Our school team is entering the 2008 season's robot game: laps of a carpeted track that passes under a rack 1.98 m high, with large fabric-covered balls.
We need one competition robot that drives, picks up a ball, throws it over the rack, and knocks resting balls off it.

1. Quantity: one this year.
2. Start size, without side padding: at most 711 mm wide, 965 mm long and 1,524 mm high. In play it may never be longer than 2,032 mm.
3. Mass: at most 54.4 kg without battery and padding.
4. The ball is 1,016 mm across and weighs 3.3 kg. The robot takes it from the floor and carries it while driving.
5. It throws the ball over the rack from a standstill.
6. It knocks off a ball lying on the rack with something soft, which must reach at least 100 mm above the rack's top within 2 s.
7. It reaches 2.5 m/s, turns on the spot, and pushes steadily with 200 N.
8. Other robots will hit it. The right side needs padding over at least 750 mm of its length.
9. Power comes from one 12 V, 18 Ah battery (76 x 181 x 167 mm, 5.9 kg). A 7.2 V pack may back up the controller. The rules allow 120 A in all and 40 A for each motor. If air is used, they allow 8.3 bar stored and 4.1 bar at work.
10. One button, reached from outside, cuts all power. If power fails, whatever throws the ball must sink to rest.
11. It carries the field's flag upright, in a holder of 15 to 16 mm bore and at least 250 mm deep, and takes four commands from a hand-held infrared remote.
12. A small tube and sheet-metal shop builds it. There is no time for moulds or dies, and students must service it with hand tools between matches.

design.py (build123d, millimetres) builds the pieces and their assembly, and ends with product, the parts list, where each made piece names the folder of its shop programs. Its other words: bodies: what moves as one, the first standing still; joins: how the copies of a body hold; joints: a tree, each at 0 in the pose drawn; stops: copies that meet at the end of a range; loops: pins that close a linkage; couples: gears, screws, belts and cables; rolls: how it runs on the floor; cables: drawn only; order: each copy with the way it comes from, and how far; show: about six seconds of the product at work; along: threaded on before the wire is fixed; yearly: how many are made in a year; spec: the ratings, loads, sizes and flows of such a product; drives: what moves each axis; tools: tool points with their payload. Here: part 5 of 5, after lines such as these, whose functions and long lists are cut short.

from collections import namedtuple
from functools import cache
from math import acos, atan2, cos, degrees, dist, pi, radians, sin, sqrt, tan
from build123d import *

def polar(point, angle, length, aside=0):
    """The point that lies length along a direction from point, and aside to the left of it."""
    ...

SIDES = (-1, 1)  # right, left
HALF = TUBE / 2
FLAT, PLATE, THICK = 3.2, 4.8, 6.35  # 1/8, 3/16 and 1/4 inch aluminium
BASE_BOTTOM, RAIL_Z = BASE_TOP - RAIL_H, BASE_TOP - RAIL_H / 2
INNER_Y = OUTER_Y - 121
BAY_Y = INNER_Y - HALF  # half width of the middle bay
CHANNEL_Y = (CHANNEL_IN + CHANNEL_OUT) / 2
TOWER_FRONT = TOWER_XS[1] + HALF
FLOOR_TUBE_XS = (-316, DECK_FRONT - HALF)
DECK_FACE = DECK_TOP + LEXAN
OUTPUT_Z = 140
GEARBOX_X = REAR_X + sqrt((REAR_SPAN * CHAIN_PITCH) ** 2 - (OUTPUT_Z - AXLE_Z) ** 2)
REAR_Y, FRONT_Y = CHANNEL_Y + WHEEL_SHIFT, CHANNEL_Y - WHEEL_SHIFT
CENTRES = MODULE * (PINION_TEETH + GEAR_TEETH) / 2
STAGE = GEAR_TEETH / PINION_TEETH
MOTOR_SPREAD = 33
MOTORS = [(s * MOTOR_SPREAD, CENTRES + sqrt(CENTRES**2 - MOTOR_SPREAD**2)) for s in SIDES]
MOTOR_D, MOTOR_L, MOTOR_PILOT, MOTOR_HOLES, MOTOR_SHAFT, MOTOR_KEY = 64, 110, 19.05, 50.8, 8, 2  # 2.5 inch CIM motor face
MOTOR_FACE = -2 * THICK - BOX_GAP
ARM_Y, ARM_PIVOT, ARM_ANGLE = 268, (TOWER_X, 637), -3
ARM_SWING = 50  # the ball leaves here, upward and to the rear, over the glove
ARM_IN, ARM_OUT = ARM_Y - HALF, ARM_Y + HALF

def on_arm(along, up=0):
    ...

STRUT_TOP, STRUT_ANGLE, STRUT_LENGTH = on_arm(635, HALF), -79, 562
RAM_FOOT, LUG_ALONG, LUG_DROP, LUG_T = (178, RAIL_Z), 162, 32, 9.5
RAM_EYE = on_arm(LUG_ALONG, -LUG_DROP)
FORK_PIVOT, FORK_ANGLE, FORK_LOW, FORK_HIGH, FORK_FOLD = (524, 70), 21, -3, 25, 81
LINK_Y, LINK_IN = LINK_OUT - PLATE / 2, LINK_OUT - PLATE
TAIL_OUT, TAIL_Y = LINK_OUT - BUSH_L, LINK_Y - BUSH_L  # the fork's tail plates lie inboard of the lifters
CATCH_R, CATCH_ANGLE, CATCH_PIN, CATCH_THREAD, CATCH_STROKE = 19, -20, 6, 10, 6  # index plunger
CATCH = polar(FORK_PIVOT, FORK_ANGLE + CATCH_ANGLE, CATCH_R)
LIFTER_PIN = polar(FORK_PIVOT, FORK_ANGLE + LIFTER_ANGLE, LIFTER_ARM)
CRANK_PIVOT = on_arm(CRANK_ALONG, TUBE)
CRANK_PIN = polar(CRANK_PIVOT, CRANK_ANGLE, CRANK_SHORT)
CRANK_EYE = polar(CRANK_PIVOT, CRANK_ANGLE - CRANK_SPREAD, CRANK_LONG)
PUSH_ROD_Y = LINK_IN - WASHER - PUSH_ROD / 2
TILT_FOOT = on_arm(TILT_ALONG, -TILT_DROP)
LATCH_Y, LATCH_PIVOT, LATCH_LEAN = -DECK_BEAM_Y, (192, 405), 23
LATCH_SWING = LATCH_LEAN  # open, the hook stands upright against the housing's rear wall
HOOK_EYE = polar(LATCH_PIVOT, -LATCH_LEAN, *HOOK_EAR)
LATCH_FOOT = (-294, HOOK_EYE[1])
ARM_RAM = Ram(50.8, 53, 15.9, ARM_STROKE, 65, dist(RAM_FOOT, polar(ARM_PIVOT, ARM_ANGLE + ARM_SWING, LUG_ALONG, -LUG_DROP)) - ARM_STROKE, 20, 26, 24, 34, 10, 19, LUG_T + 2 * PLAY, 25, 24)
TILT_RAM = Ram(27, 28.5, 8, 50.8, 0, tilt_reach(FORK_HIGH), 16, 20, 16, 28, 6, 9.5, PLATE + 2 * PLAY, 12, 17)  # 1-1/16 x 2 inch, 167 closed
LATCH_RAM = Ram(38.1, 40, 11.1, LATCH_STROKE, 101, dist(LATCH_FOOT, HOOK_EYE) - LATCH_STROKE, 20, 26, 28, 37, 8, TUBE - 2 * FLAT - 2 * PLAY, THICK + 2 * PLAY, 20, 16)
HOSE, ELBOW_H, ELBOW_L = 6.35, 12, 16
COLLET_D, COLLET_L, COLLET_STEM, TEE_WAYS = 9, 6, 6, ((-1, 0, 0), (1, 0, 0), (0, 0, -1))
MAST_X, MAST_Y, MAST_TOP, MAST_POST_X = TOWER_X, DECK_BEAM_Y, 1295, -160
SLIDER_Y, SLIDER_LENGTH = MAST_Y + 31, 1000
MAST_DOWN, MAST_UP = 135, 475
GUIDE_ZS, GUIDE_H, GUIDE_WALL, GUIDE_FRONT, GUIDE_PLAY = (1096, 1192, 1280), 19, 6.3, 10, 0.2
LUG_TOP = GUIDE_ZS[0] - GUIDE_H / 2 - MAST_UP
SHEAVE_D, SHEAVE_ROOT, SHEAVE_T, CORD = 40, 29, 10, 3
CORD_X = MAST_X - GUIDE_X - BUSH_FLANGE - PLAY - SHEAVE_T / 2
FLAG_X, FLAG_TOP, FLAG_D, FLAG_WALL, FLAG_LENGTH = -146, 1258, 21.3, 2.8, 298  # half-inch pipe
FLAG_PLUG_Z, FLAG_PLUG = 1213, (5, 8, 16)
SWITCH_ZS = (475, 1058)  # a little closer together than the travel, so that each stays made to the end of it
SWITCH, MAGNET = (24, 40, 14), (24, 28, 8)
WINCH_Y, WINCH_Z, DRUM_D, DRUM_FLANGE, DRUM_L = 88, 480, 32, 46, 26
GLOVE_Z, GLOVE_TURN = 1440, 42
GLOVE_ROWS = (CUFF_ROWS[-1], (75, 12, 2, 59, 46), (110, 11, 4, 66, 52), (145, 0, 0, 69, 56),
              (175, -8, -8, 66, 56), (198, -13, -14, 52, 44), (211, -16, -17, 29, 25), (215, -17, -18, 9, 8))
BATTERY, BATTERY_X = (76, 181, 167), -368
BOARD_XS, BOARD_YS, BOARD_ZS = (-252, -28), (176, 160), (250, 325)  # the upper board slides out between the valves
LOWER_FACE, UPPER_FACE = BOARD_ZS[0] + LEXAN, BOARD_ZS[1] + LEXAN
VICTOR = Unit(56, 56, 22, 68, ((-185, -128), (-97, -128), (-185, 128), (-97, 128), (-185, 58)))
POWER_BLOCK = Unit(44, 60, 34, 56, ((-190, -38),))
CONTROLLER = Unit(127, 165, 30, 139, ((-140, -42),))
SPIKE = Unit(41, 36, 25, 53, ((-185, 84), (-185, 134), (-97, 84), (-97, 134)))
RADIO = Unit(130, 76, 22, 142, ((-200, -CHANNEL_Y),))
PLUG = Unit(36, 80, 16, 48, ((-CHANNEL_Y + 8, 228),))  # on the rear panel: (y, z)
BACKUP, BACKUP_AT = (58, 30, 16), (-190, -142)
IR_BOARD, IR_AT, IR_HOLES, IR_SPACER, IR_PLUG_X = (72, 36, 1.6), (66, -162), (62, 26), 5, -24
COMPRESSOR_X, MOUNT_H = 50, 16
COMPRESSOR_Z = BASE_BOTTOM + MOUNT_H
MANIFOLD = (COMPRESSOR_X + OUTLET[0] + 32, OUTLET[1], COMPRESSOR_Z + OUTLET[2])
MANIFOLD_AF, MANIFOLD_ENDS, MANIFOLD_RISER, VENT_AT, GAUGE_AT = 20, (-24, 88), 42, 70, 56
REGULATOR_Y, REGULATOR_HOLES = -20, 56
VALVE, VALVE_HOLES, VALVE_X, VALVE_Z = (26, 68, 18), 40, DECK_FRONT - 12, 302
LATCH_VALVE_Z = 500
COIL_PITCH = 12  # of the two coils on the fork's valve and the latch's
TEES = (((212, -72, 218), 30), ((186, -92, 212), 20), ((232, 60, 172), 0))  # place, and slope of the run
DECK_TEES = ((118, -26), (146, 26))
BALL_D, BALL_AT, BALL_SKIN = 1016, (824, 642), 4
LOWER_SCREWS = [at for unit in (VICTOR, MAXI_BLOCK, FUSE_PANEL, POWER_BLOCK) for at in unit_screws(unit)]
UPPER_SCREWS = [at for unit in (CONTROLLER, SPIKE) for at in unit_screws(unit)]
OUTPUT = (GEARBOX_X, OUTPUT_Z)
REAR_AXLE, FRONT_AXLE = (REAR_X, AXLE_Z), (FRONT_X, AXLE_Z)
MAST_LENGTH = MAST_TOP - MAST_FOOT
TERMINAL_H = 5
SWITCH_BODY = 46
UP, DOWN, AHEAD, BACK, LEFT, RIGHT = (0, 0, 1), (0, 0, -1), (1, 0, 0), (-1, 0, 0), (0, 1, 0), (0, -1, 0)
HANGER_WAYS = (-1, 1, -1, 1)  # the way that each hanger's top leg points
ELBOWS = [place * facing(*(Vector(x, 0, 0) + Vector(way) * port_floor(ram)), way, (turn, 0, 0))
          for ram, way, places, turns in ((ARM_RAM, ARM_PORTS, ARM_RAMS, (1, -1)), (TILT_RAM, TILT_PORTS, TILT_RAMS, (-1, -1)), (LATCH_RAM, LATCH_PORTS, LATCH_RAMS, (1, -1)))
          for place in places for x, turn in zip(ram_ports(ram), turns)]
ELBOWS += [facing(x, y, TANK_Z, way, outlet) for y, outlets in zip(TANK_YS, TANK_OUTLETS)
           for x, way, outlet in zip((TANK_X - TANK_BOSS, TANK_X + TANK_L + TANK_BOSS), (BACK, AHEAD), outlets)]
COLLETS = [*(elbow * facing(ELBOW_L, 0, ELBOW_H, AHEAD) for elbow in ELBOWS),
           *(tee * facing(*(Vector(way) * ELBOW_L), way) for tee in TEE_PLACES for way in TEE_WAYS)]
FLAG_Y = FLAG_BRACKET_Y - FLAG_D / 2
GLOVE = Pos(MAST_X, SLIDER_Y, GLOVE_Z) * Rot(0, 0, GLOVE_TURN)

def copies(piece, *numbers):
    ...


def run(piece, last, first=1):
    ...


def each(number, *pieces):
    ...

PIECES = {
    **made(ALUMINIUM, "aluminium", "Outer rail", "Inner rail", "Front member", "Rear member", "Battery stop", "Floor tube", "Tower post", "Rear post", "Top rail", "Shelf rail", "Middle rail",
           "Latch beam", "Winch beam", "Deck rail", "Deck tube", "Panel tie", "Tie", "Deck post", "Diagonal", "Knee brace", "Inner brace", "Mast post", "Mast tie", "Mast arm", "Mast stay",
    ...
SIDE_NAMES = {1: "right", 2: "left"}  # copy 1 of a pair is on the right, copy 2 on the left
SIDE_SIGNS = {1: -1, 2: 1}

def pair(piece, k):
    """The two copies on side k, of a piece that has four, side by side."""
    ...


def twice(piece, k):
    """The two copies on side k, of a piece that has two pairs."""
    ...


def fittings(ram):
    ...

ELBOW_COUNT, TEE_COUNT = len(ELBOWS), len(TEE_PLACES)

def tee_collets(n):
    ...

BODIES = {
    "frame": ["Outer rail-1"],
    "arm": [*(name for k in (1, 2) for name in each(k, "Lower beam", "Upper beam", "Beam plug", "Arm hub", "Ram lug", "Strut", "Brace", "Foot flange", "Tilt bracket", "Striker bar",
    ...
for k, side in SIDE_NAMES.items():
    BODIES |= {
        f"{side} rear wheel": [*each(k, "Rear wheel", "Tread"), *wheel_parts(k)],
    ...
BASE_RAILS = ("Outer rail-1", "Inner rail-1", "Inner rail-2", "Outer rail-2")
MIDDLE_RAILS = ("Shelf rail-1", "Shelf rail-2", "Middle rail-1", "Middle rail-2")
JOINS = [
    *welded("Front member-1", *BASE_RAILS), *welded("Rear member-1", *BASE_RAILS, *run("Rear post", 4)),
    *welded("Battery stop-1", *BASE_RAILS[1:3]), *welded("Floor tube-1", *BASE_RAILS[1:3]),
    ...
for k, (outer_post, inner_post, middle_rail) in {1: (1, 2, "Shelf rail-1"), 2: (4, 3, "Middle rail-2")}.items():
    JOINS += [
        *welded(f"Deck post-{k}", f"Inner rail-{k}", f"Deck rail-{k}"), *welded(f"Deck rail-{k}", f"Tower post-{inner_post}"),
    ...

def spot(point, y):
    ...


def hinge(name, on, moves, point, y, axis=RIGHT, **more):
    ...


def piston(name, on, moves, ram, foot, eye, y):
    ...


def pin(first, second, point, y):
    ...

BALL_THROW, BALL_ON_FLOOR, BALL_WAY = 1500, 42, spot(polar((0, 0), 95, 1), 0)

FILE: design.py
JOINTS = [
    hinge("latch", "frame", "hook", LATCH_PIVOT, LATCH_Y, range=[0, LATCH_SWING]),
    hinge("latch cylinder", "frame", "latch barrel", LATCH_FOOT, LATCH_Y),
    piston("latch stroke", "latch barrel", "latch rod", LATCH_RAM, LATCH_FOOT, HOOK_EYE, LATCH_Y),
    hinge("arm", "frame", "arm", ARM_PIVOT, 0, range=[0, ARM_SWING], after={"latch": LATCH_SWING}),
    hinge("fork tilt", "arm", "lifter", FORK_PIVOT, 0, range=[FORK_LOW - FORK_ANGLE, FORK_HIGH - FORK_ANGLE], after={"arm": 0}),
    hinge("fork fold", "lifter", "fork", FORK_PIVOT, 0, range=[0, FORK_FOLD], after={f"{side} catch": CATCH_STROKE for side in SIDE_NAMES.values()}, holds_by=["Catch pin-1", "Lifter-1"]),
    {"name": "ball", "type": "slide", "on": "fork", "moves": "ball", "at": spot(BALL_AT, 0), "axis": BALL_WAY, "range": [0, BALL_THROW], "loose": True},
    {"name": "mast", "type": "slide", "on": "frame", "moves": "slider", "at": [MAST_X, SLIDER_Y, GUIDE_ZS[1]], "axis": UP, "range": [-MAST_DOWN, MAST_UP]},
    hinge("winch", "frame", "drum", (CORD_X, WINCH_Z), WINCH_Y, BACK),
    hinge("sheave", "frame", "sheave", (CORD_X, GUIDE_ZS[2]), MAST_Y, BACK),
]
LOOPS = [pin("latch rod", "hook", HOOK_EYE, LATCH_Y)]
COUPLES = [{"follows": "winch", "drive": "mast", "ratio": 360 / (pi * (DRUM_D + CORD)), "cable": True}]
# Cylinders are rated at 4.1 bar on their shortest and longest lever; the arm at the peak of its throw, the others as throttled. The drive motors are
# rated at their breakers' 40 A, the winch at its running load, and both at stall.
# The arm, the fork and each side's wheels have two cylinders or motors, of which one is named
DRIVES = [
    {"joint": "arm", "by": ["Arm cylinder-1", "Arm piston-1"], "rated": 200, "peak": 270, "speed": 190},
    {"joint": "fork tilt", "by": ["Tilt cylinder-1", "Tilt piston-1"], "rated": 40, "peak": 45, "speed": 30},
    {"joint": "latch", "by": ["Latch cylinder-1", "Latch piston-1"], "rated": 15, "peak": 29, "speed": 120},
    {"joint": "mast", "by": ["Winch motor-1", "Winch shaft-1"], "rated": 100, "peak": 500, "speed": 600},
]
for k, side in SIDE_NAMES.items():
    s = SIDE_SIGNS[k]
    JOINTS += [
        hinge(f"{side} drive", "frame", f"{side} rear wheel", REAR_AXLE, s * REAR_Y, LEFT),
        hinge(f"{side} front wheel", "frame", f"{side} front wheel", FRONT_AXLE, s * FRONT_Y, LEFT),
        hinge(f"{side} output", "frame", f"{side} output", OUTPUT, s * BAY_Y, LEFT),
        hinge(f"{side} cluster", "frame", f"{side} cluster", (GEARBOX_X, OUTPUT_Z + CENTRES), s * BAY_Y, LEFT),
        *(hinge(f"{side} rotor {letter}", "frame", f"{side} rotor {letter}", (GEARBOX_X - s * x, OUTPUT_Z + z), s * (BAY_Y + MOTOR_FACE), LEFT) for letter, (x, z) in zip("ab", MOTORS)),
        hinge(f"{side} arm cylinder", "frame", f"{side} arm barrel", RAM_FOOT, s * ARM_Y),
        piston(f"{side} arm stroke", f"{side} arm barrel", f"{side} arm rod", ARM_RAM, RAM_FOOT, RAM_EYE, s * ARM_Y),
        hinge(f"{side} push rod", "lifter", f"{side} push rod", LIFTER_PIN, s * PUSH_ROD_Y),
        hinge(f"{side} crank", "arm", f"{side} crank", CRANK_PIVOT, s * LINK_Y),
        {"name": f"{side} catch", "type": "slide", "on": "fork", "moves": f"{side} catch pin", "at": spot(CATCH, s * TAIL_Y), "axis": [0, -s, 0], "range": [0, CATCH_STROKE]},
        hinge(f"{side} tilt cylinder", "arm", f"{side} tilt barrel", TILT_FOOT, s * LINK_Y),
        piston(f"{side} tilt stroke", f"{side} tilt barrel", f"{side} tilt rod", TILT_RAM, TILT_FOOT, CRANK_EYE, s * LINK_Y),
    ]
    LOOPS += [pin(f"{side} arm rod", "arm", RAM_EYE, s * ARM_Y), pin(f"{side} push rod", f"{side} crank", CRANK_PIN, s * PUSH_ROD_Y), pin(f"{side} tilt rod", f"{side} crank", CRANK_EYE, s * LINK_Y)]
    COUPLES += [
        {"follows": f"{side} output", "drive": f"{side} drive", "between": [f"Drive sprocket-{k + 2}", f"Wheel sprocket-{k}"], "belt": f"Rear chain-{k}"},
        {"follows": f"{side} front wheel", "drive": f"{side} output", "between": [f"Wheel sprocket-{k + 2}", f"Drive sprocket-{k}"], "belt": f"Front chain-{k}"},
        {"follows": f"{side} cluster", "drive": f"{side} output", "ratio": -STAGE, "between": [f"Cluster shaft-{k}", f"Gear-{k}"]},
        *({"follows": f"{side} rotor {letter}", "drive": f"{side} cluster", "ratio": -STAGE, "between": [pinion, f"Gear-{k + 2}"]} for letter, pinion in zip("ab", pair("Motor pinion", k))),
    ]
    DRIVES.append({"joint": f"{side} drive", "by": each(2 * k - 1, "Drive motor", "Drive motor shaft"), "rated": 14, "peak": 55, "speed": 2490})


# ================================================================ order of assembly
def put(names, way, travel=40):
    return {"put": list(names), "from": list(way), "travel": travel}


def led(names, *moves):
    return {"put": list(names), "path": [list(Vector(way) * travel) for way, travel in moves]}


def laid(names, how):
    return {"put": list(names), "in_place": how}


def group(name, first, *steps):
    return {"group": name, "steps": [{"put": list(first)}, *steps]}


def turned_by(way, angle):
    """A direction in side view."""
    return spot(polar((0, 0), angle, way), 0)


OUT, IN = {1: RIGHT, 2: LEFT}, {1: LEFT, 2: RIGHT}
BOTH = (1, 2)
ALONG_TINE, OVER_TINE, UNDER_TINE = turned_by(1, FORK_ANGLE), turned_by(1, FORK_ANGLE + 90), turned_by(-1, FORK_ANGLE + 90)


def bolted(bolts, nuts, way, length):
    return [put(bolts, way, length + 10), put(nuts, -Vector(way), 25)]


def bearings(kind, *numbers):
    return [name for n in numbers for name in each(n, f"{kind} bearing inner", f"{kind} bearing outer")]


def frame_steps():
    return [
        {"put": ["Rear member-1"]}, put(BASE_RAILS, UP, 60), put(["Front member-1"], AHEAD), put(["Battery stop-1", "Floor tube-1"], UP, 60),
        put([*run("Rear post", 4), *run("Tower post", 4), *run("Deck post", 2)], UP), put([*MIDDLE_RAILS, *run("Deck rail", 2)], UP, 300), put(run("Inner brace", 2), UP, 350),
        put([*run("Deck tube", 3), "Panel tie-1", *run("Tie", 3)], UP, 300), put(["Latch beam-1", "Middle rail-3"], UP, 300), put(["Winch beam-1"], UP, 300), put(["Mast post-1", "Mast step-1"], UP, 300),
        put([*run("Mast arm", 2), "Mast stay-1"], UP, 300), put(run("Top rail", 4), UP), put(["Mast tie-1"], UP), put(["Latch housing-1"], AHEAD),
        *(put(each(k, "Diagonal", "Knee brace"), OUT[k]) for k in BOTH),
        put(run("Gusset", 8), UP, 80), *(put(pair("Deck gusset", k), OUT[k], 20) for k in BOTH),
        *(put([*run("Gusset rivet", 16 * k, 16 * k - 15), *run("Gusset rivet", 32 + 8 * k, 25 + 8 * k)], OUT[k], 15) for k in BOTH), put(run("Post plug", 8), UP),
        put(run("Frame screw", 6), UP, 20), put(run("Frame screw", 8, 7), AHEAD, 20), *(step for k in BOTH for step in bolted([f"Short bolt-{k}"], [f"Short bolt nut-{k}"], IN[k], 12)),
    ]


def gearbox_steps(k):
    out, inn, motors = OUT[k], IN[k], (2 * k - 1, 2 * k)
    return [
        *(group(f"motor {n}", each(n, "Drive motor", "Drive motor shaft"), put([f"Pilot ring-{n}"], out), put([f"Motor pinion-{n}"], out)) for n in motors),
        group(f"cluster {k}", [f"Cluster shaft-{k}"], put([f"Gear-{k + 2}"], inn)),
        group(f"output {k}", [f"Output shaft-{k}"], put([f"Gear-{k}"], out, 90)),
        group(f"output plate {k}", [f"Output plate-{k}"], put(bearings("Shaft", 4 * k - 3, 4 * k - 1), inn, 20)),
        group(f"gearbox {k}", [f"Motor plate-{k}"], put(bearings("Shaft", 4 * k - 2, 4 * k), out, 20), put(pair("Dowel", k), out, 20),
              *(put([f"@motor {n}"], inn, 50) for n in motors), put(run("Motor screw", 4 * k, 4 * k - 3), out),
              put([f"@cluster {k}"], out), put([f"@output {k}"], out, 60), put(run("Gearbox spacer", 4 * k, 4 * k - 3), out),
              put([f"@output plate {k}"], out, 70), put(run("Gearbox screw", 4 * k, 4 * k - 3), out, 55), put([f"Shaft spacer-{k}"], out, 60),
              put([f"Encoder disc-{k}"], inn, 20), put([f"Disc screw-{k}"], DOWN, 15), put([f"Encoder-{k}"], inn, 20), put(pair("Encoder screw", k), inn, 15)),
        put(pair("Rail sleeve", k), LEFT, 30), led([f"@gearbox {k}"], (inn, 54), (DOWN, 200)), *bolted(pair("Gearbox bolt", k), pair("Gearbox nut", k), inn, 40),
        *(led([sprocket], (out, 34), (DOWN, 130)) for sprocket in twice("Drive sprocket", k)), put([f"End washer-{k}"], out, 20), put([f"End screw-{k}"], out, 25),
    ]


def wheel_steps(w, wheel):
    k, (inner, outer) = 2 - w % 2, ("Long", "Short") if w <= 2 else ("Short", "Long")
    return [
        group(f"wheel {w}", wheel, put(bearings("Wheel", 2 * w - 1), IN[k], 20), put([f"{inner} axle spacer-{w}"], IN[k]), put([f"Hub spacer-{w}"], OUT[k]),
              put(bearings("Wheel", 2 * w), OUT[k], 20), put([f"{outer} axle spacer-{w}"], OUT[k]),
              put([f"Sprocket ring-{w}"], IN[k], 50), put([f"Wheel sprocket-{w}"], IN[k], 50), put(run("Sprocket screw", 6 * w, 6 * w - 5), IN[k])),
        put([f"@wheel {w}"], DOWN, 120), *bolted([f"Axle bolt-{w}"], [f"Axle nut-{w}"], OUT[k], 160),
    ]


def with_elbows(name, n, unit):
    """A cylinder or tank with the nth pair of elbows."""
    return group(name, unit, *(put(each(e, "Elbow", "Collet"), ELBOWS[e - 1].z_axis.direction, 15) for e in (2 * n - 1, 2 * n)))


def unit_bolts(first, last):
    return bolted(run("Unit bolt", last, first), run("Unit nut", last, first), UP, 50)


def equipment_steps():
    lower, upper = len(LOWER_SCREWS), len(UPPER_SCREWS)
    return [
        put(["Belly pan-1"], DOWN, 80), put(run("Pan screw", 12), DOWN, 20), put(run("Pan spacer", 2), BACK), put(run("Long pan screw", 2), DOWN, 30),
        group("lower board", ["Lower board-1"], put([*run("Speed controller", 5), "Maxi block-1", "Fuse panel-1", "Power block-1"], UP), *unit_bolts(1, lower)),
        group("upper board", ["Upper board-1"], put(["Controller-1", *run("Relay", 4), "Backup pack-1"], UP), *unit_bolts(lower + 1, lower + upper),
              laid(["Backup tie-1"], "tied")),
        led(run("Long standoff", 2), (UP, 60), (BACK, 220)), led(run("Long standoff", 4, 3), (UP, 60), (AHEAD, 500)), put(["@lower board"], AHEAD, 450),
        *(led(pair("Short standoff", n), (UP, 10), (way, 220)) for n, way in ((1, BACK), (2, AHEAD))), led(["@upper board"], (UP, 10), (AHEAD, 450)),
        put(run("Board rod", 4), DOWN, 300), put(run("Board nut", 4), UP, 25), put(run("Board nut", 8, 5), DOWN, 25),
        *(step for n in range(1, 5) for step in (with_elbows(f"tank {n}", n + 5, [f"Tank-{n}"]), put([f"@tank {n}"], UP, 70))),
        laid(run("Tank clamp", 8), "threaded"), put(run("Tank spacer", 2), UP, 60), put(["Tank strip-1"], UP), *bolted(run("Tank bolt", 2), run("Tank nut", 2), UP, 65),
        put(run("Rubber mount", 3), UP), put(run("Mount screw", 3), DOWN, 15),
        put(["Compressor-1"], UP, 400), put(run("Compressor screw", 3), UP, 400),
        group("manifold", ["Manifold-1"], put(["Pressure switch-1", "Pressure switch cap-1"], UP, 20), put(["Vent valve-1"], UP, 20), put(["Relief valve-1"], LEFT, 20), put(["Gauge-1"], BACK, 20)),
        put(["@manifold"], AHEAD, 100), led(["Regulator-1"], (UP, 40), (AHEAD, 100)), *(led([screw], (UP, 150), (AHEAD, 100)) for screw in run("Regulator screw", 2)),
        *(step for k, valve in zip(BOTH, ("Valve-1", "Fork valve-1")) for step in (put([valve], IN[k]), put(pair("Valve screw", k), IN[k]))),
        put(["Latch valve-1"], AHEAD), laid(run("Valve tie", 2), "tied"),
        group("panel", ["Rear panel-1"], put(["Main breaker-1", "Battery plug-1"], AHEAD), *bolted(run("Breaker bolt", 4), run("Breaker nut", 4), AHEAD, 16)),
        put(["@panel"], BACK, 60), put(run("Panel screw", 4), BACK, 20),
        group("deck", ["Deck-1"], put(run("Grommet", 3), UP), put(run("IR standoff", 4), UP), put(["IR board-1"], UP), *bolted(run("IR screw", 4), run("IR nut", 4), UP, 18)),
        put(["@deck"], UP, 280),
        group("winch", ["Winch bracket-1"], put(["Winch motor-1", "Winch shaft-1"], BACK, 60), put(run("Winch screw", 2), AHEAD, 20)),
        put(run("Crush sleeve", 12, 11), DOWN), put(["@winch"], UP, 280), *bolted(run("Winch bolt", 2), run("Winch nut", 2), UP, 270),
        put(["Drum-1"], AHEAD, 50), put(["Set screw-1"], UP, 15),
        group("radio", ["Radio shelf-1"], put(["Radio-1"], UP), *unit_bolts(lower + upper + 1, lower + upper + 2)),
        led(["@radio"], (UP, 15), (RIGHT, 160)), put(run("Deck screw", 6), UP, 280), led(run("Deck screw", 10, 7), (UP, 50), (RIGHT, 150)),
        *(put([f"Tee-{n}", *tee_collets(n)], UP if n > len(TEES) else AHEAD, 280) for n in range(TEE_COUNT, 0, -1)),
    ]


def latch_steps():
    return [
        put(["Hook-1"], UP, 60), put(run("Latch spacer", 2), DOWN), *bolted(["Hook pin-1"], ["Hook pin nut-1"], RIGHT, 65),
        put(["Latch bracket-1"], UP), put(run("Crush sleeve", 10, 9), DOWN), *bolted(run("Latch bracket bolt", 2), run("Latch bracket nut", 2), UP, 40),
        with_elbows("latch cylinder", 5, ["Latch cylinder-1", "Latch piston-1"]), put(["@latch cylinder"], UP, 60),
        *bolted(["Latch foot bolt-1", "Latch clevis bolt-1"], ["Latch foot nut-1", "Latch clevis nut-1"], RIGHT, 40),
    ]

def mast_steps():
    return [
        group("flag holder", ["Flag tube-1"], put(["Flag cap-1"], DOWN), put(["Flag plug-1"], AHEAD)),
        group("mast", ["Mast bar-1"], put(run("Slot nut", 11), UP, MAST_LENGTH), put(run("Guide", 3), UP, 220), put(["Hole strip-1"], RIGHT), put([*run("Strip screw", 2), "Guide screw-1"], RIGHT),
              put([*run("Flag bracket", 2), *run("Mast switch", 2)], AHEAD), put([*run("Guide screw", 3, 2), *run("Mast screw", 5, 4)], AHEAD, 25),
              put(["Sheave bush-1"], BACK), put(["Sheave-1"], BACK), put(["Sheave screw-1"], BACK), put(["@flag holder"], RIGHT), laid(run("Flag tie", 2), "tied")),
        put(["@mast"], UP, 300), led(run("Mast screw", 3), (RIGHT, 45), (AHEAD, 40), (UP, 120), (BACK, 260)),
        group("slider", ["Slider-1"], put(["Slider pad-1"], DOWN)), put(["@slider"], UP, 750),
        put(["Cord lug-1"], BACK), put(["Mast magnet-1"], AHEAD), *bolted(["Lug bolt-1"], ["Lug nut-1"], BACK, 45), put(["Glove-1"], UP, 150),
    ]


def arm_side_steps(k):
    return [
        put([f"Arm hub-{k}"], OUT[k], 60), put([f"Upper beam-{k}"], UP), put(each(k, "Ram lug", "Tilt bracket"), DOWN), put([f"Strut-{k}"], AHEAD),
        put([f"Outer foot plate-{k}"], OUT[k]), put(each(k, "Inner foot plate", "Tilt spacer"), IN[k]),
    ]


def arm_fitting_steps(k):
    return [
        put([f"Beam plug-{k}"], turned_by(1, ARM_ANGLE)), put([f"Foot rivet-{k}"], OUT[k], 15), *bolted([f"Short bolt-{k + 2}"], [f"Short bolt nut-{k + 2}"], OUT[k], 12),
        with_elbows(f"arm cylinder {k}", k, each(k, "Arm cylinder", "Arm piston")), put([f"@arm cylinder {k}"], DOWN, 60),
        *bolted([f"Arm clevis bolt-{k}"], [f"Arm clevis nut-{k}"], OUT[k], 40),
    ]


def tine_steps(k):
    return [
        put([f"Heel-{k}"], UNDER_TINE), put([f"Tine bush-{k}"], OUT[k], 20), put([f"Tine bush-{k + 2}", f"Doubler-{k}"], IN[k], 20),
        *bolted(twice("Doubler bolt", k), twice("Doubler nut", k), OUT[k], 30), put([f"Tip cap-{k}"], ALONG_TINE), put([f"Tip rivet-{k}"], OUT[k]),
    ]


def linkage_steps(k):
    out, inn = OUT[k], IN[k]
    return [
        put([f"Foot flange-{k}"], out), put(pair("Foot screw", k), out, 15),
        put([f"Fork pin-{k}"], out, 70), put([f"Crank sleeve-{k}"], RIGHT, 30), put([f"Crank pin-{k}"], out, 60), put([f"Pivot washer-{k + 4}"], inn), put([f"Pivot washer-{k + 6}"], inn),
        group(f"crank {k}", [f"Crank-{k}"], put(each(k + 2, "Pivot bush", "Rod pin"), out)), put([f"@crank {k}"], inn),
        put([*twice("Pivot washer", k), *twice("Rod bush", k)], inn), put(twice("Pivot nut", k), inn), put([f"Push rod-{k}"], inn), put(twice("Rod washer", k), inn), put(twice("Rod nut", k), inn),
        put([f"Fork stop-{k}"], inn, 50), put(each(k, "Fork stop washer", "Tilt pin washer"), out), *bolted([f"Fork stop bolt-{k}"], [f"Fork stop nut-{k}"], out, 45), put(each(k, "Catch", "Catch pin"), inn),
        put(each(k, "Tilt cylinder", "Tilt piston"), DOWN, 50), put([f"Tilt pin washer-{k + 2}"], inn, 25),
        *bolted(each(k, "Tilt pin"), each(k, "Tilt pin nut"), out, 50), *bolted(each(k, "Tilt clevis bolt"), each(k, "Tilt clevis nut"), out, 25), put(fittings(k + 2), inn, 15),
        put([f"Brace-{k}"], out), put(twice("Brace sleeve", k), out, 50), put(copies("Brace washer", k, k + 4), out), put(copies("Brace washer", k + 2, k + 6), inn),
        *bolted(twice("Brace bolt", k), twice("Brace nut", k), out, 50),
    ]


def hanger_steps(n):
    way, out = HANGER_WAYS[n - 1], OUT[(n + 1) // 2]
    return [
        group(f"hanger {n}", [f"Hanger-{n}"], put(each(n, "Flange bearing", "Flange bearing inner"), (0, -way, 0)), *bolted(pair("Flange bolt", n), pair("Flange nut", n), (0, way, 0), 20)),
        led([f"@hanger {n}"], (DOWN, 10), (out, 180)), put(pair("Crush sleeve", n), UP), put(pair("Hanger bolt", n), UP, 50),
        *(led(pair(piece, n), (DOWN, 70), (out, 180)) for piece in ("Hanger washer", "Hanger nut")),
    ]


def arm_steps():
    return [
        put(run("Arm stop", 2), AHEAD), put(run("Stop screw", 2), AHEAD, 90),
        group("arm", ["Cross tube-1"], put(run("Striker bar", 2), DOWN), *(put([f"Lower beam-{k}"], OUT[k]) for k in BOTH),
              *(step for steps in (arm_side_steps, arm_fitting_steps) for k in BOTH for step in steps(k))),
        put(["@arm"], UP, 700),
        *(step for k in BOTH for step in (put([f"Arm axle-{k}"], OUT[k], 150), led([f"Arm axle nut-{k}"], (IN[k], 35), (UP, 80)), put(each(k, "Outer ram spacer", "Inner ram spacer"), DOWN),
                                          put([f"Axle bolt-{k + 4}"], OUT[k], 170), led([f"Axle nut-{k + 4}"], (IN[k], 20), (UP, 50), (AHEAD, 300)))),
        put(["Striker-1"], turned_by(1, -LATCH_LEAN), 60), *bolted(["Striker bolt-1"], ["Striker nut-1"], RIGHT, 35),
        group("fork bar", ["Fork bar-1"], put(run("Tail plate", 2), OVER_TINE), *(put([f"Pivot bush-{k + 4}"], OUT[k]) for k in BOTH)),
        group("fork", run("Tine", 2), put(["Tip strip-1"], UNDER_TINE), *(step for k in BOTH for step in tine_steps(k)), *bolted(run("Tip bolt", 2), run("Tip nut", 2), UNDER_TINE, 30),
              put(["@fork bar"], UNDER_TINE, 80), put(run("Fork bar screw", 2), OVER_TINE)),
        put(["@fork"], ALONG_TINE, 100),
        group("lifter", ["Lift bar-1"], *(step for k in BOTH for step in (put([f"Lifter-{k}"], OUT[k]), put(each(k, "Pivot bush", "Rod pin"), OUT[k])))),
        put(["@lifter"], turned_by(-1, STRUT_ANGLE), 100), *(step for k in BOTH for step in linkage_steps(k)),
    ]


def bumper_steps():
    return [
        group("bumper", ["Bumper board-1"], *(put([foam], RIGHT) for foam in run("Bumper foam", 2)), put(["Bumper end-1"], BACK), put(["Bumper end-2"], AHEAD),
              laid(["Bumper cover-1"], "wound"), put(pair("Bumper fold", 1), BACK), put(pair("Bumper fold", 2), AHEAD), put(run("Staple", 12), LEFT, 15),
              put(["Bumper backing-1"], LEFT), put(run("Bumper bracket", 2), LEFT), put(run("Bumper screw", 4), LEFT, 35)),
        put(["@bumper"], RIGHT, 60), put(run("Bumper bolt", 2), DOWN, 75), led(run("Bumper nut", 2), (UP, 100), (RIGHT, 120)),
    ]


# The chains are laid round their sprockets and closed with a connecting link; each wheel is then drawn along its slots until its chain sags 5 mm, and its
# axle is tightened. Chains and gears run open, without guards. The lower board is wired before the upper one goes in; the upper one's leads all end in plugs.
ORDER = [
    *frame_steps(), *(step for n in (2, 3, 1, 4) for step in hanger_steps(n)), *gearbox_steps(1), *gearbox_steps(2),
    *(step for k in BOTH for step in (*wheel_steps(k, each(k, "Rear wheel", "Tread")), *wheel_steps(k + 2, [f"Omni wheel-{k}"]))),
    *equipment_steps(), *latch_steps(), *arm_steps(), *mast_steps(), laid([*run("Rear chain", 2), *run("Front chain", 2)], "wound"), *bumper_steps(),
    led(["Battery-1"], (UP, 55), (BACK, 130)), laid(["Battery strap-1"], "tied"), put(["Ball-1", "Ball zip-1"], BALL_WAY, 400),
]


# ================================================================ cables, hoses and cords
def cable(d, finish, *route):
    """It follows the corners of route, each rounded as far as its neighbours allow. A name in the route is the body that carries what follows."""
    body, corners = "frame", []
    for item in route:
        if isinstance(item, str):
            body = item
        else:
            corners.append((body, Vector(*item)))
    legs = [b - a for (_, a), (_, b) in zip(corners, corners[1:])]
    room = [leg.length / (1 if k in (0, len(legs) - 1) else 2) for k, leg in enumerate(legs)]
    stations = [(*corners[0], legs[0])]
    for k, (body, corner) in enumerate(corners[1:-1]):
        reach = min(room[k], room[k + 1], 8 * d)
        stations += [(body, corner - legs[k].normalized() * reach, legs[k]), (body, corner + legs[k + 1].normalized() * reach, legs[k + 1])]
    stations.append((*corners[-1], legs[-1]))
    through = [station for k, station in enumerate(stations) if k == 0 or (station[1] - stations[k - 1][1]).length > 0.5]
    return {"d": d, "finish": finish, "through": [[body, list(at), list(way.normalized())] for body, at, way in through]}


RED, DARK, WHITE, GREEN, CREAM = "#c02238 rubber", "black rubber", "white plastic", "#9bd23c plastic", "#d9c7a0 fabric"
AWG6, AWG12, AWG18, SIGNAL = 8, 4, 2.4, 2.5


def twin(d, apart, *route):
    """A red lead and a black one, to either side of the route."""
    return [cable(d, finish, *(Vector(at) + Vector(apart) * s for at in route)) for finish, s in ((RED, 1), (DARK, -1))]


def hop(start, end, height):
    return start, (*start[:2], height), (*end[:2], height), end


def hose(*route):
    return cable(HOSE, GREEN, *route)


def leaving(collet, length):
    """The mouth of a push-in fitting, and a point straight out from it."""
    return [tuple((COLLETS[collet - 1] * Pos(0, 0, COLLET_L + z)).position) for z in (0, length)]


def entering(collet, length):
    return leaving(collet, length)[::-1]


def tee_port(n, way):
    return ELBOW_COUNT + 3 * n - 2 + way


def power_cables():
    post, plug_x, plug_y, stud_x = BASE_BOTTOM + BATTERY[2] + 10, -424, PLUG.places[0][0], -390
    terminal, block, over = LOWER_FACE + VICTOR.height + TERMINAL_H, LOWER_FACE + POWER_BLOCK.height, LOWER_FACE + 58
    # battery, plug, main breaker, power block and the two breaker panels
    leads = [
        cable(AWG6, RED, (-348, -72, post), (-348, -72, 298), (-368, plug_y + 9, 298), (plug_x, plug_y + 9, 298), (plug_x, plug_y + 9, 268)),
        cable(AWG6, DARK, (-348, 72, post), (-348, 72, 298), (-356, plug_y - 9, 298), (plug_x, plug_y - 9, 298), (plug_x, plug_y - 9, 268)),
        cable(AWG6, RED, (plug_x, plug_y + 9, 188), (plug_x, plug_y + 9, 160), (-368, -240, 160), (-368, -236, 225), (-300, -236, 250), (-200, -236, 305), (-300, -245, 365), (stud_x, -CHANNEL_Y, 365)),
        cable(AWG6, RED, (stud_x, -CHANNEL_Y, 325), (-330, -250, 330), (-235, -222, 312), (-300, -200, 245), (-310, -54, 272), (-212, -54, 272)),
        cable(AWG6, DARK, (plug_x, plug_y - 9, 188), (plug_x, plug_y - 9, 160), (-350, plug_y - 9, 160), (-340, -230, 225), (-300, -120, 255), (-290, -22, 272), (-212, -22, 272)),
        cable(AWG6, RED, (-168, -56, 268), (-125, -56, 268)),
        cable(AWG6, RED, (-97, 0, 263), (-97, 14, 263)),
    ]
    # into the speed controllers, and out to the motors
    sources = [(-119, -70.5, 273), (-75, -70.5, 273), (-119, -13.5, 273), (-75, -13.5, 273), (-116, 22, 271)]
    for n, ((x, y), source) in enumerate(zip(VICTOR.places, sources)):
        inner = y - 24.5 * (1 if y > 0 else -1)
        leads += [cable(AWG12, RED, *hop(source, (x + 12, inner, terminal), over)), cable(AWG12, DARK, *hop((-206 + 8 * n, -14, block), (x - 12, inner, terminal), over + 4))]
    for (x, y), motor_x in zip(VICTOR.places, [GEARBOX_X + s * MOTOR_SPREAD for s in SIDES * 2]):
        s = 1 if y > 0 else -1
        leads += twin(AWG12, (12, 0, 0), (x, s * 156, terminal - 3), (min(x, -116), s * 192, terminal - 3), (min(x, -116), s * 192, 245), (motor_x, s * 130, 245), (motor_x, s * 12, 245),
                      (motor_x, s * 12, 214), (motor_x, s * (BAY_Y + MOTOR_FACE - MOTOR_L + 4), 214))
    winch = [(-275, 90, over - 8), (-380, 25, 330), (-380, 25, WINCH_Z), (-380, WINCH_Y - 18, WINCH_Z)]
    return leads + [cable(AWG12, finish, (-185 + 12 * s, 86, terminal - 3), (-185 + 12 * s, 99, terminal + 7), (-215, 95, over + 3 * s), *(Vector(at) + (4 * s, 0, 0) for at in winch))
                    for finish, s in ((RED, 1), (DARK, -1))]


def control_cables():
    header, relay, over, under = UPPER_FACE + CONTROLLER.height + 3, UPPER_FACE + SPIKE.height, UPPER_FACE + 52, LOWER_FACE + 52
    leads = []
    # feeds of the controller and the four relays
    for n, end in enumerate([(-100, 30, header - 3), *((x + 14, y - 12, relay) for x, y in SPIKE.places)]):
        for finish, start, shift in ((RED, (-78, 34 + 12 * n, 271), 0), (DARK, (-206 + 8 * n, -26, 289), 5)):
            lane = 26 + 12 * n + shift
            leads.append(cable(AWG18, finish, start, (*start[:2], under + 12), (-60, lane, under + 12), (-16, lane, under + 12), (-16, lane, over), (end[0] - shift, end[1], over), (end[0] - shift, *end[1:])))
    # signals to the speed controllers and relays
    for n, (x, y) in enumerate(VICTOR.places):
        a = 1 if x > sum(BOARD_XS) / 2 else -1
        edge, start = BOARD_XS[a > 0] + 14 * a, (-140 + 52 * a, -96 + 8 * n, header)
        leads.append(cable(SIGNAL, WHITE, start, (*start[:2], over), (edge, start[1], over), (edge, y + 12, under), (x + 24 * a, y + 12, under), (x + 24 * a, y + 12, LOWER_FACE + VICTOR.height)))
    leads += [cable(SIGNAL, WHITE, *hop((-88, 12 - 6 * n, header), (x - 14, y - 12, relay), over + 6)) for n, (x, y) in enumerate(SPIKE.places)]
    # from the relays to the valves and the compressor
    (arm, tilt, compressor, latch), coil = [(x, y + 11) for x, y in SPIKE.places], VALVE_Z + 50
    for (x, y), end_x, end_y, lift in ((arm, VALVE_X, -174, 0), (tilt, VALVE_X + COIL_PITCH / 2, 174, 4), ((tilt[0] + 10, tilt[1]), VALVE_X - COIL_PITCH / 2, 174, 0)):
        leads += twin(AWG18, (2, 2, 0), (x, y, relay), (x, y, over + 8 + lift), (0, y, over + 8 + lift), (end_x, end_y, over + lift), (end_x, end_y, coil))
    leads += twin(AWG12, (3, 3, 0), (*compressor, relay), (*compressor, over + 8), (-4, compressor[1], over + 8), (-4, -40, 230), (COMPRESSOR_X, -40, 210), (COMPRESSOR_X, -40, COMPRESSOR_Z + 83))
    for n, s in enumerate(SIDES):
        start, rise, y = (latch[0] + 10 * n, latch[1]), (-36 + 7 * n, 146 + 6 * n), INNER_Y + s * COIL_PITCH / 2
        leads += twin(AWG18, (2, 2, 0), *hop((*start, relay), (*rise, 470), over - 8 * n), (-30, y - 4, 585), (-58, y, 585), (-58, y, LATCH_VALVE_Z + 50))
    # pressure switch, backup pack, encoders, mast switches, lap lamp, radio and IR board
    leads += twin(AWG18, (2, 2, 0), (-88, -20, header), (-88, -20, over), (MANIFOLD[0], MANIFOLD[1], over - 20), (*MANIFOLD[:2], MANIFOLD[2] + MANIFOLD_RISER + SWITCH_BODY + 22))
    leads += twin(AWG18, (0, 0, 2), (BACKUP_AT[0] + BACKUP[0] / 2, BACKUP_AT[1] - 7, UPPER_FACE + 8), (-120, BACKUP_AT[1] - 7, UPPER_FACE + 8), (-120, -124.5, UPPER_FACE + 8))
    for s in SIDES:
        leads.append(cable(SIGNAL, DARK, (GEARBOX_X, s * 128, OUTPUT_Z), (GEARBOX_X, s * 100, OUTPUT_Z), (-275, s * 100, OUTPUT_Z), (-275, s * 100, over), (-192, -30 + 6 * s, over), (-192, -30 + 6 * s, header)))
    switch_x, shaft = MAST_X + HALF + SWITCH[2] / 2, MAST_Y + 24
    for n, z in enumerate(SWITCH_ZS):
        x, foot = -210 + 8 * n, z - SWITCH[1] / 2
        mast = [(switch_x, MAST_Y, foot - 40), (x - 12, MAST_Y, foot - 140), (x - 12, MAST_Y, 500)] if n else [(switch_x, MAST_Y, foot - 14)]
        leads += twin(AWG18, (1, 1, 0), (switch_x, MAST_Y, foot), *mast, (x, shaft, 438), (x, shaft, over + 8), (-192, 4 + 8 * n, over + 8), (-192, 4 + 8 * n, header))
    lamp = FLAG_X + (FLAG_D + FLAG_PLUG[0]) / 2
    leads.append(cable(SIGNAL, DARK, (lamp, FLAG_Y, FLAG_PLUG_Z - FLAG_PLUG[2] / 2), (lamp + 10, FLAG_Y + 4, 1185), (lamp + 6, shaft + 6, 1160), (FLAG_X, shaft, 1045), (-204, MAST_Y, 1005),
                       (-204, MAST_Y, 520), (-194, shaft, 438), (-194, shaft, over + 8), (-192, -4, over + 8), (-192, -4, header)))
    radio, plug_x, plug_top = RADIO.places[0][0] - RADIO.length / 2, IR_AT[0] + IR_PLUG_X, DECK_FACE + IR_SPACER + IR_BOARD[2]
    leads.append(cable(5, "grey rubber", (radio, -235, DECK_FACE + 12), (-304, -235, DECK_FACE + 12), (-304, -235, 384), (-250, -120, 384), (-240, -84, UPPER_FACE + 18), (-203.5, -84, UPPER_FACE + 18)))
    top = plug_top + 24
    leads.append(cable(4, WHITE, (plug_x, IR_AT[1], plug_top), (plug_x, IR_AT[1], top), (plug_x, -220, top), (plug_x, -220, over + 6), (-40, -120, over), (-88, -50, over), (-88, -50, header)))
    return leads


def air_hoses():
    face, floor_tube = VALVE_X + VALVE[0] / 2, FLOOR_TUBE_XS[1]
    valve_y, lying = BAY_Y - VALVE[2] / 2, DECK_FACE + 7
    # manifold, tanks, regulator and the three valves
    hoses = [
        hose((MANIFOLD[0], MANIFOLD[1] + MANIFOLD_ENDS[0], MANIFOLD[2]), (MANIFOLD[0], 8, MANIFOLD[2]), (193, 20, MANIFOLD[2]), *entering(17, 84)),
        *(hose(leaving(a, 0)[0], leaving(b, 0)[0]) for a, b in ((18, 16), (15, 13), (14, 12))),
        hose(*leaving(11, 34), (floor_tube, -80, 150), (floor_tube, REGULATOR_Y - 18, 150)),
        hose((floor_tube + 18, REGULATOR_Y, 172), (232, REGULATOR_Y, 172), leaving(tee_port(3, 0), 0)[0]),
        hose(*leaving(tee_port(3, 1), 80), (232, valve_y, 276), (face, valve_y, 276)),
        hose(*leaving(tee_port(3, 2), 22), (280, 60, 128), (280, -valve_y + 16, 150), (250, -valve_y, 276), (face, -valve_y, 276)),
        hose((floor_tube, REGULATOR_Y + 18, 172), (floor_tube, 22, 172), (floor_tube, 22, 300), (130, 140, 380), (-22, 140, 380), (-22, 140, 430), (-59, 150, 474), (-59, BAY_Y, 474)),
    ]
    # the arm's two cylinders: the lower ports through the first tee, the upper ports through the second
    for n, z, (right, left), length, lane in ((1, 298, (1, 3), 50, 96), (2, 324, (2, 4), 150, 42)):
        hoses += [
            hose((face, -valve_y, z), (198 + 16 * n, -valve_y, z), (194 - 4 * n, -140 - 10 * n, 235 + 5 * n), *entering(tee_port(n, 0), 24)),
            hose(*leaving(tee_port(n, 2), 36), (lane + 20, -130, 235), "right arm barrel", (lane, -200, 225 + 25 * (n - 1)), *entering(right, length)),
            hose(*leaving(tee_port(n, 1), 30), (215 - 15 * n, 150, 215 + 15 * n), (lane + 10, 160, 255), "left arm barrel", *entering(left, length)),
        ]
    # the fork's two cylinders, through the tees on the deck and past the arm's pivot
    for n, z in ((4, 298), (5, 324)):
        y = DECK_TEES[n - 4][1]
        hoses.append(hose((face, valve_y, z), (210, valve_y, z), (200, y / 3, 372), (32, y / 3, 372), (32, y / 3, lying + 14), *entering(tee_port(n, 2), 16)))
        for k, side in SIDE_NAMES.items():
            s, lane = SIDE_SIGNS[k], 7 * (n - 4)
            beam = s * (ARM_IN - 4)
            hoses.append(hose(*leaving(tee_port(n, k - 1), max(60, 66 - s * y)), (40, s * 70, lying + 6 + lane), (-104 - lane, s * 60, lying + 12 + lane), (-104 - lane, s * 112, 500),
                              (-104 - lane, s * 172, 520), (-104 - lane, s * 172, 648 - lane), (-196, s * 172, 648 - lane),
                              "arm", spot(on_arm(54, 14 - lane), beam), spot(on_arm(290, 14 - lane), beam),
                              f"{side} tilt barrel", *([(112, s * 208, 590), (170, s * 206, 582)] if n == 5 else []), *entering(2 * k + n - 1, 30)))
    # the latch's cylinder
    over = HOOK_EYE[1] + 30
    for collet, x, z in ((9, -150, 500), (10, -120, 526)):
        hoses.append(hose("latch barrel", *leaving(collet, 50), "frame", (x, -165, over), (x, -60, over), (-59, 110, z), (-59, BAY_Y, z)))
    return hoses


def cords():
    wrap, drum = (SHEAVE_ROOT + CORD) / 2, (DRUM_D + CORD) / 2
    top = GUIDE_ZS[2] + wrap + 1

    def lace(*points, d=CORD):
        return cable(d, CREAM, "slider", *(tuple((GLOVE * Pos(*at)).position) for at in points))

    # the mast's cord, the arm's stay, the latch's lanyard, and the glove's laces and thumb strap
    return [
        cable(CORD, WHITE, "drum", (CORD_X, WINCH_Y + drum, WINCH_Z), "frame", (CORD_X, MAST_Y - wrap - 1, top), (CORD_X, MAST_Y + wrap + 1, top), "slider", (CORD_X, SLIDER_Y, LUG_TOP - FLAT)),
        cable(CORD, WHITE, "arm", (-40, -ARM_Y, 613), (402, -ARM_Y, 470)),
        cable(CORD, WHITE, (TOWER_FRONT, -INNER_Y, 578), "latch rod", (HOOK_EYE[0] - 14, LATCH_Y - 7, HOOK_EYE[1] + LATCH_RAM.clevis / 2)),
        *(lace((5, -54, 122), (5 + 13 * s, -51, 98), (5 - 13 * s, -48, 68), (5 + 12 * s, -47, 38), (5, -45, 12)) for s in SIDES),
        lace((5, -45, 12), (-16, -64, 6), (-32, -70, -70), (-2, -70, -92), (0, -64, -20), (2, -44, 8)),
        lace((5, -45, 12), (22, -60, 4), (28, -62, -44)),
        lace((-30, -44, 102), (-35, -43, 72), (-37, -31, 42), d=7),
    ]


# Supply rails, all from the 12 V 18 Ah battery through the SB50 plug and the 120 A main breaker, whose button stops every drive:
#   12 V, 4 x 40 A   Maxi block -> speed controllers 1 to 4 -> the four drive motors, in 12 AWG
#   12 V, 30 A       breaker panel, fed from the Maxi block in 6 AWG -> speed controller 5 -> winch motor, in 12 AWG
#   12 V, 5 x 20 A   breaker panel -> controller, and relays 1 to 4 -> arm valve, fork valve, compressor, latch valve (one coil on each of the two outputs of relays 2 and 4)
#   7.2 V, 0.7 Ah    backup pack -> controller
#   5 V, 1 A         controller's current-limited regulator -> both encoders, the IR board and the lap lamp, in 24 AWG leads that also carry their signals
# The controller drives the speed controllers and relays through three-core leads, and feeds the radio through its serial lead. The pressure switch
# and both mast switches are dry contacts, each of which pulls a 5 V input to ground through its pair.
# All returns meet at the power block, and the frame carries no current. The speed controllers brake by shorting their motors.
# Each mast switch is made over the last 30 mm of the travel; the program brakes the winch there, and does not start it again in that direction.
# Air: compressor -> manifold -> four tanks at 7.9 bar -> regulator at 4.1 bar -> three valves -> five cylinders. Unpowered, the valves let the
# arm down through its throttle and vent the cylinders of fork and latch: the fork sinks, and the returning striker has only the latch's spring to push aside.
# One of the fork's coils stays on while the fork is held up.
# No line is ever shut in: the vent valve empties tanks and cylinders alike. The latch's coils are on only for a throw.
# For the start the fork is folded up by hand, with its catches drawn. A jerk backward throws it down, and the catches snap in.
# Leads and hoses are tied to the tubes, with slack at each joint, and cords are knotted; ties, knots and crimped ends are left off
CABLES = [*power_cables(), *control_cables(), *air_hoses(), *cords()]
FORK_DOWN = {"arm": 0, "fork tilt": FORK_LOW - FORK_ANGLE, "ball": BALL_ON_FLOOR}

product = {
    "name": "Competition robot with pneumatic throwing arm, tilting fork and glove mast",
    "yearly": 1,
    "pieces": PIECES,
    "bodies": BODIES,
    "joins": JOINS,
    "joints": JOINTS,
    "loops": LOOPS,
    "couples": COUPLES,
    "drives": DRIVES,
    "stops": [{"joint": "arm", "at": 0, "between": ["Strut-1", "Arm stop-1"]}, {"joint": "arm", "at": ARM_SWING, "between": ["Arm piston-1", "Arm cylinder-1"]},
              {"joint": "latch", "at": 0, "between": ["Latch piston-1", "Latch cylinder-1"]}, {"joint": "latch", "at": LATCH_SWING, "between": ["Hook-1", "Latch housing-1"]},
              {"joint": "fork tilt", "at": FORK_LOW - FORK_ANGLE, "between": ["Lifter-1", "Fork stop-1"]},
              {"joint": "fork tilt", "at": FORK_HIGH - FORK_ANGLE, "between": ["Tilt piston-1", "Tilt cylinder-1"]},
              *({"joint": f"{side} catch", "at": end, "between": each(k, "Catch pin", "Catch")} for k, side in SIDE_NAMES.items() for end in (0, CATCH_STROKE)),
              {"joint": "fork fold", "at": 0, "between": ["Tail plate-1", "Lift bar-1"]}, {"joint": "fork fold", "at": FORK_FOLD, "between": ["Tine-1", "Strut-1"]},
              {"joint": "mast", "at": -MAST_DOWN, "between": ["Slider pad-1", "Mast step-1"]}, {"joint": "mast", "at": MAST_UP, "between": ["Cord lug-1", "Guide-1"]}],
    "rolls": {"along": AHEAD, "driven_by": "right drive",
              "wheels": [["right drive", "Tread-1"], ["left drive", "Tread-2"], ["right front wheel", "Omni wheel-1"], ["left front wheel", "Omni wheel-2"]]},
    "tools": [{"on": "Tine-1", "at": spot(BALL_AT, 0), "payload_kg": 3.3}, {"on": "Glove-1", "at": [MAST_X, SLIDER_Y, GLOVE_Z + GLOVE_ROWS[-1][0]], "payload_kg": 3.3}],
    "cables": CABLES,
    "order": ORDER,
    "show": [{"move": {"mast": MAST_UP}, "seconds": 0.8}, {"move": {"right drive": 200, "left drive": 200, "mast": -MAST_DOWN}, "seconds": 1.1},
             {"move": FORK_DOWN, "seconds": 0.8}, {"move": {"arm": 0, "fork tilt": 0, "ball": 0, "right drive": 400, "left drive": 400}, "seconds": 1}, {"move": FORK_DOWN, "seconds": 0.8},
             {"move": {"latch": LATCH_SWING}, "seconds": 0.2}, {"move": {**FORK_DOWN, "arm": ARM_SWING}, "seconds": 0.4}, {"move": {"ball": BALL_THROW}, "seconds": 0.6}],
    "spec": {"grams": 54000, "volts": 12},
}
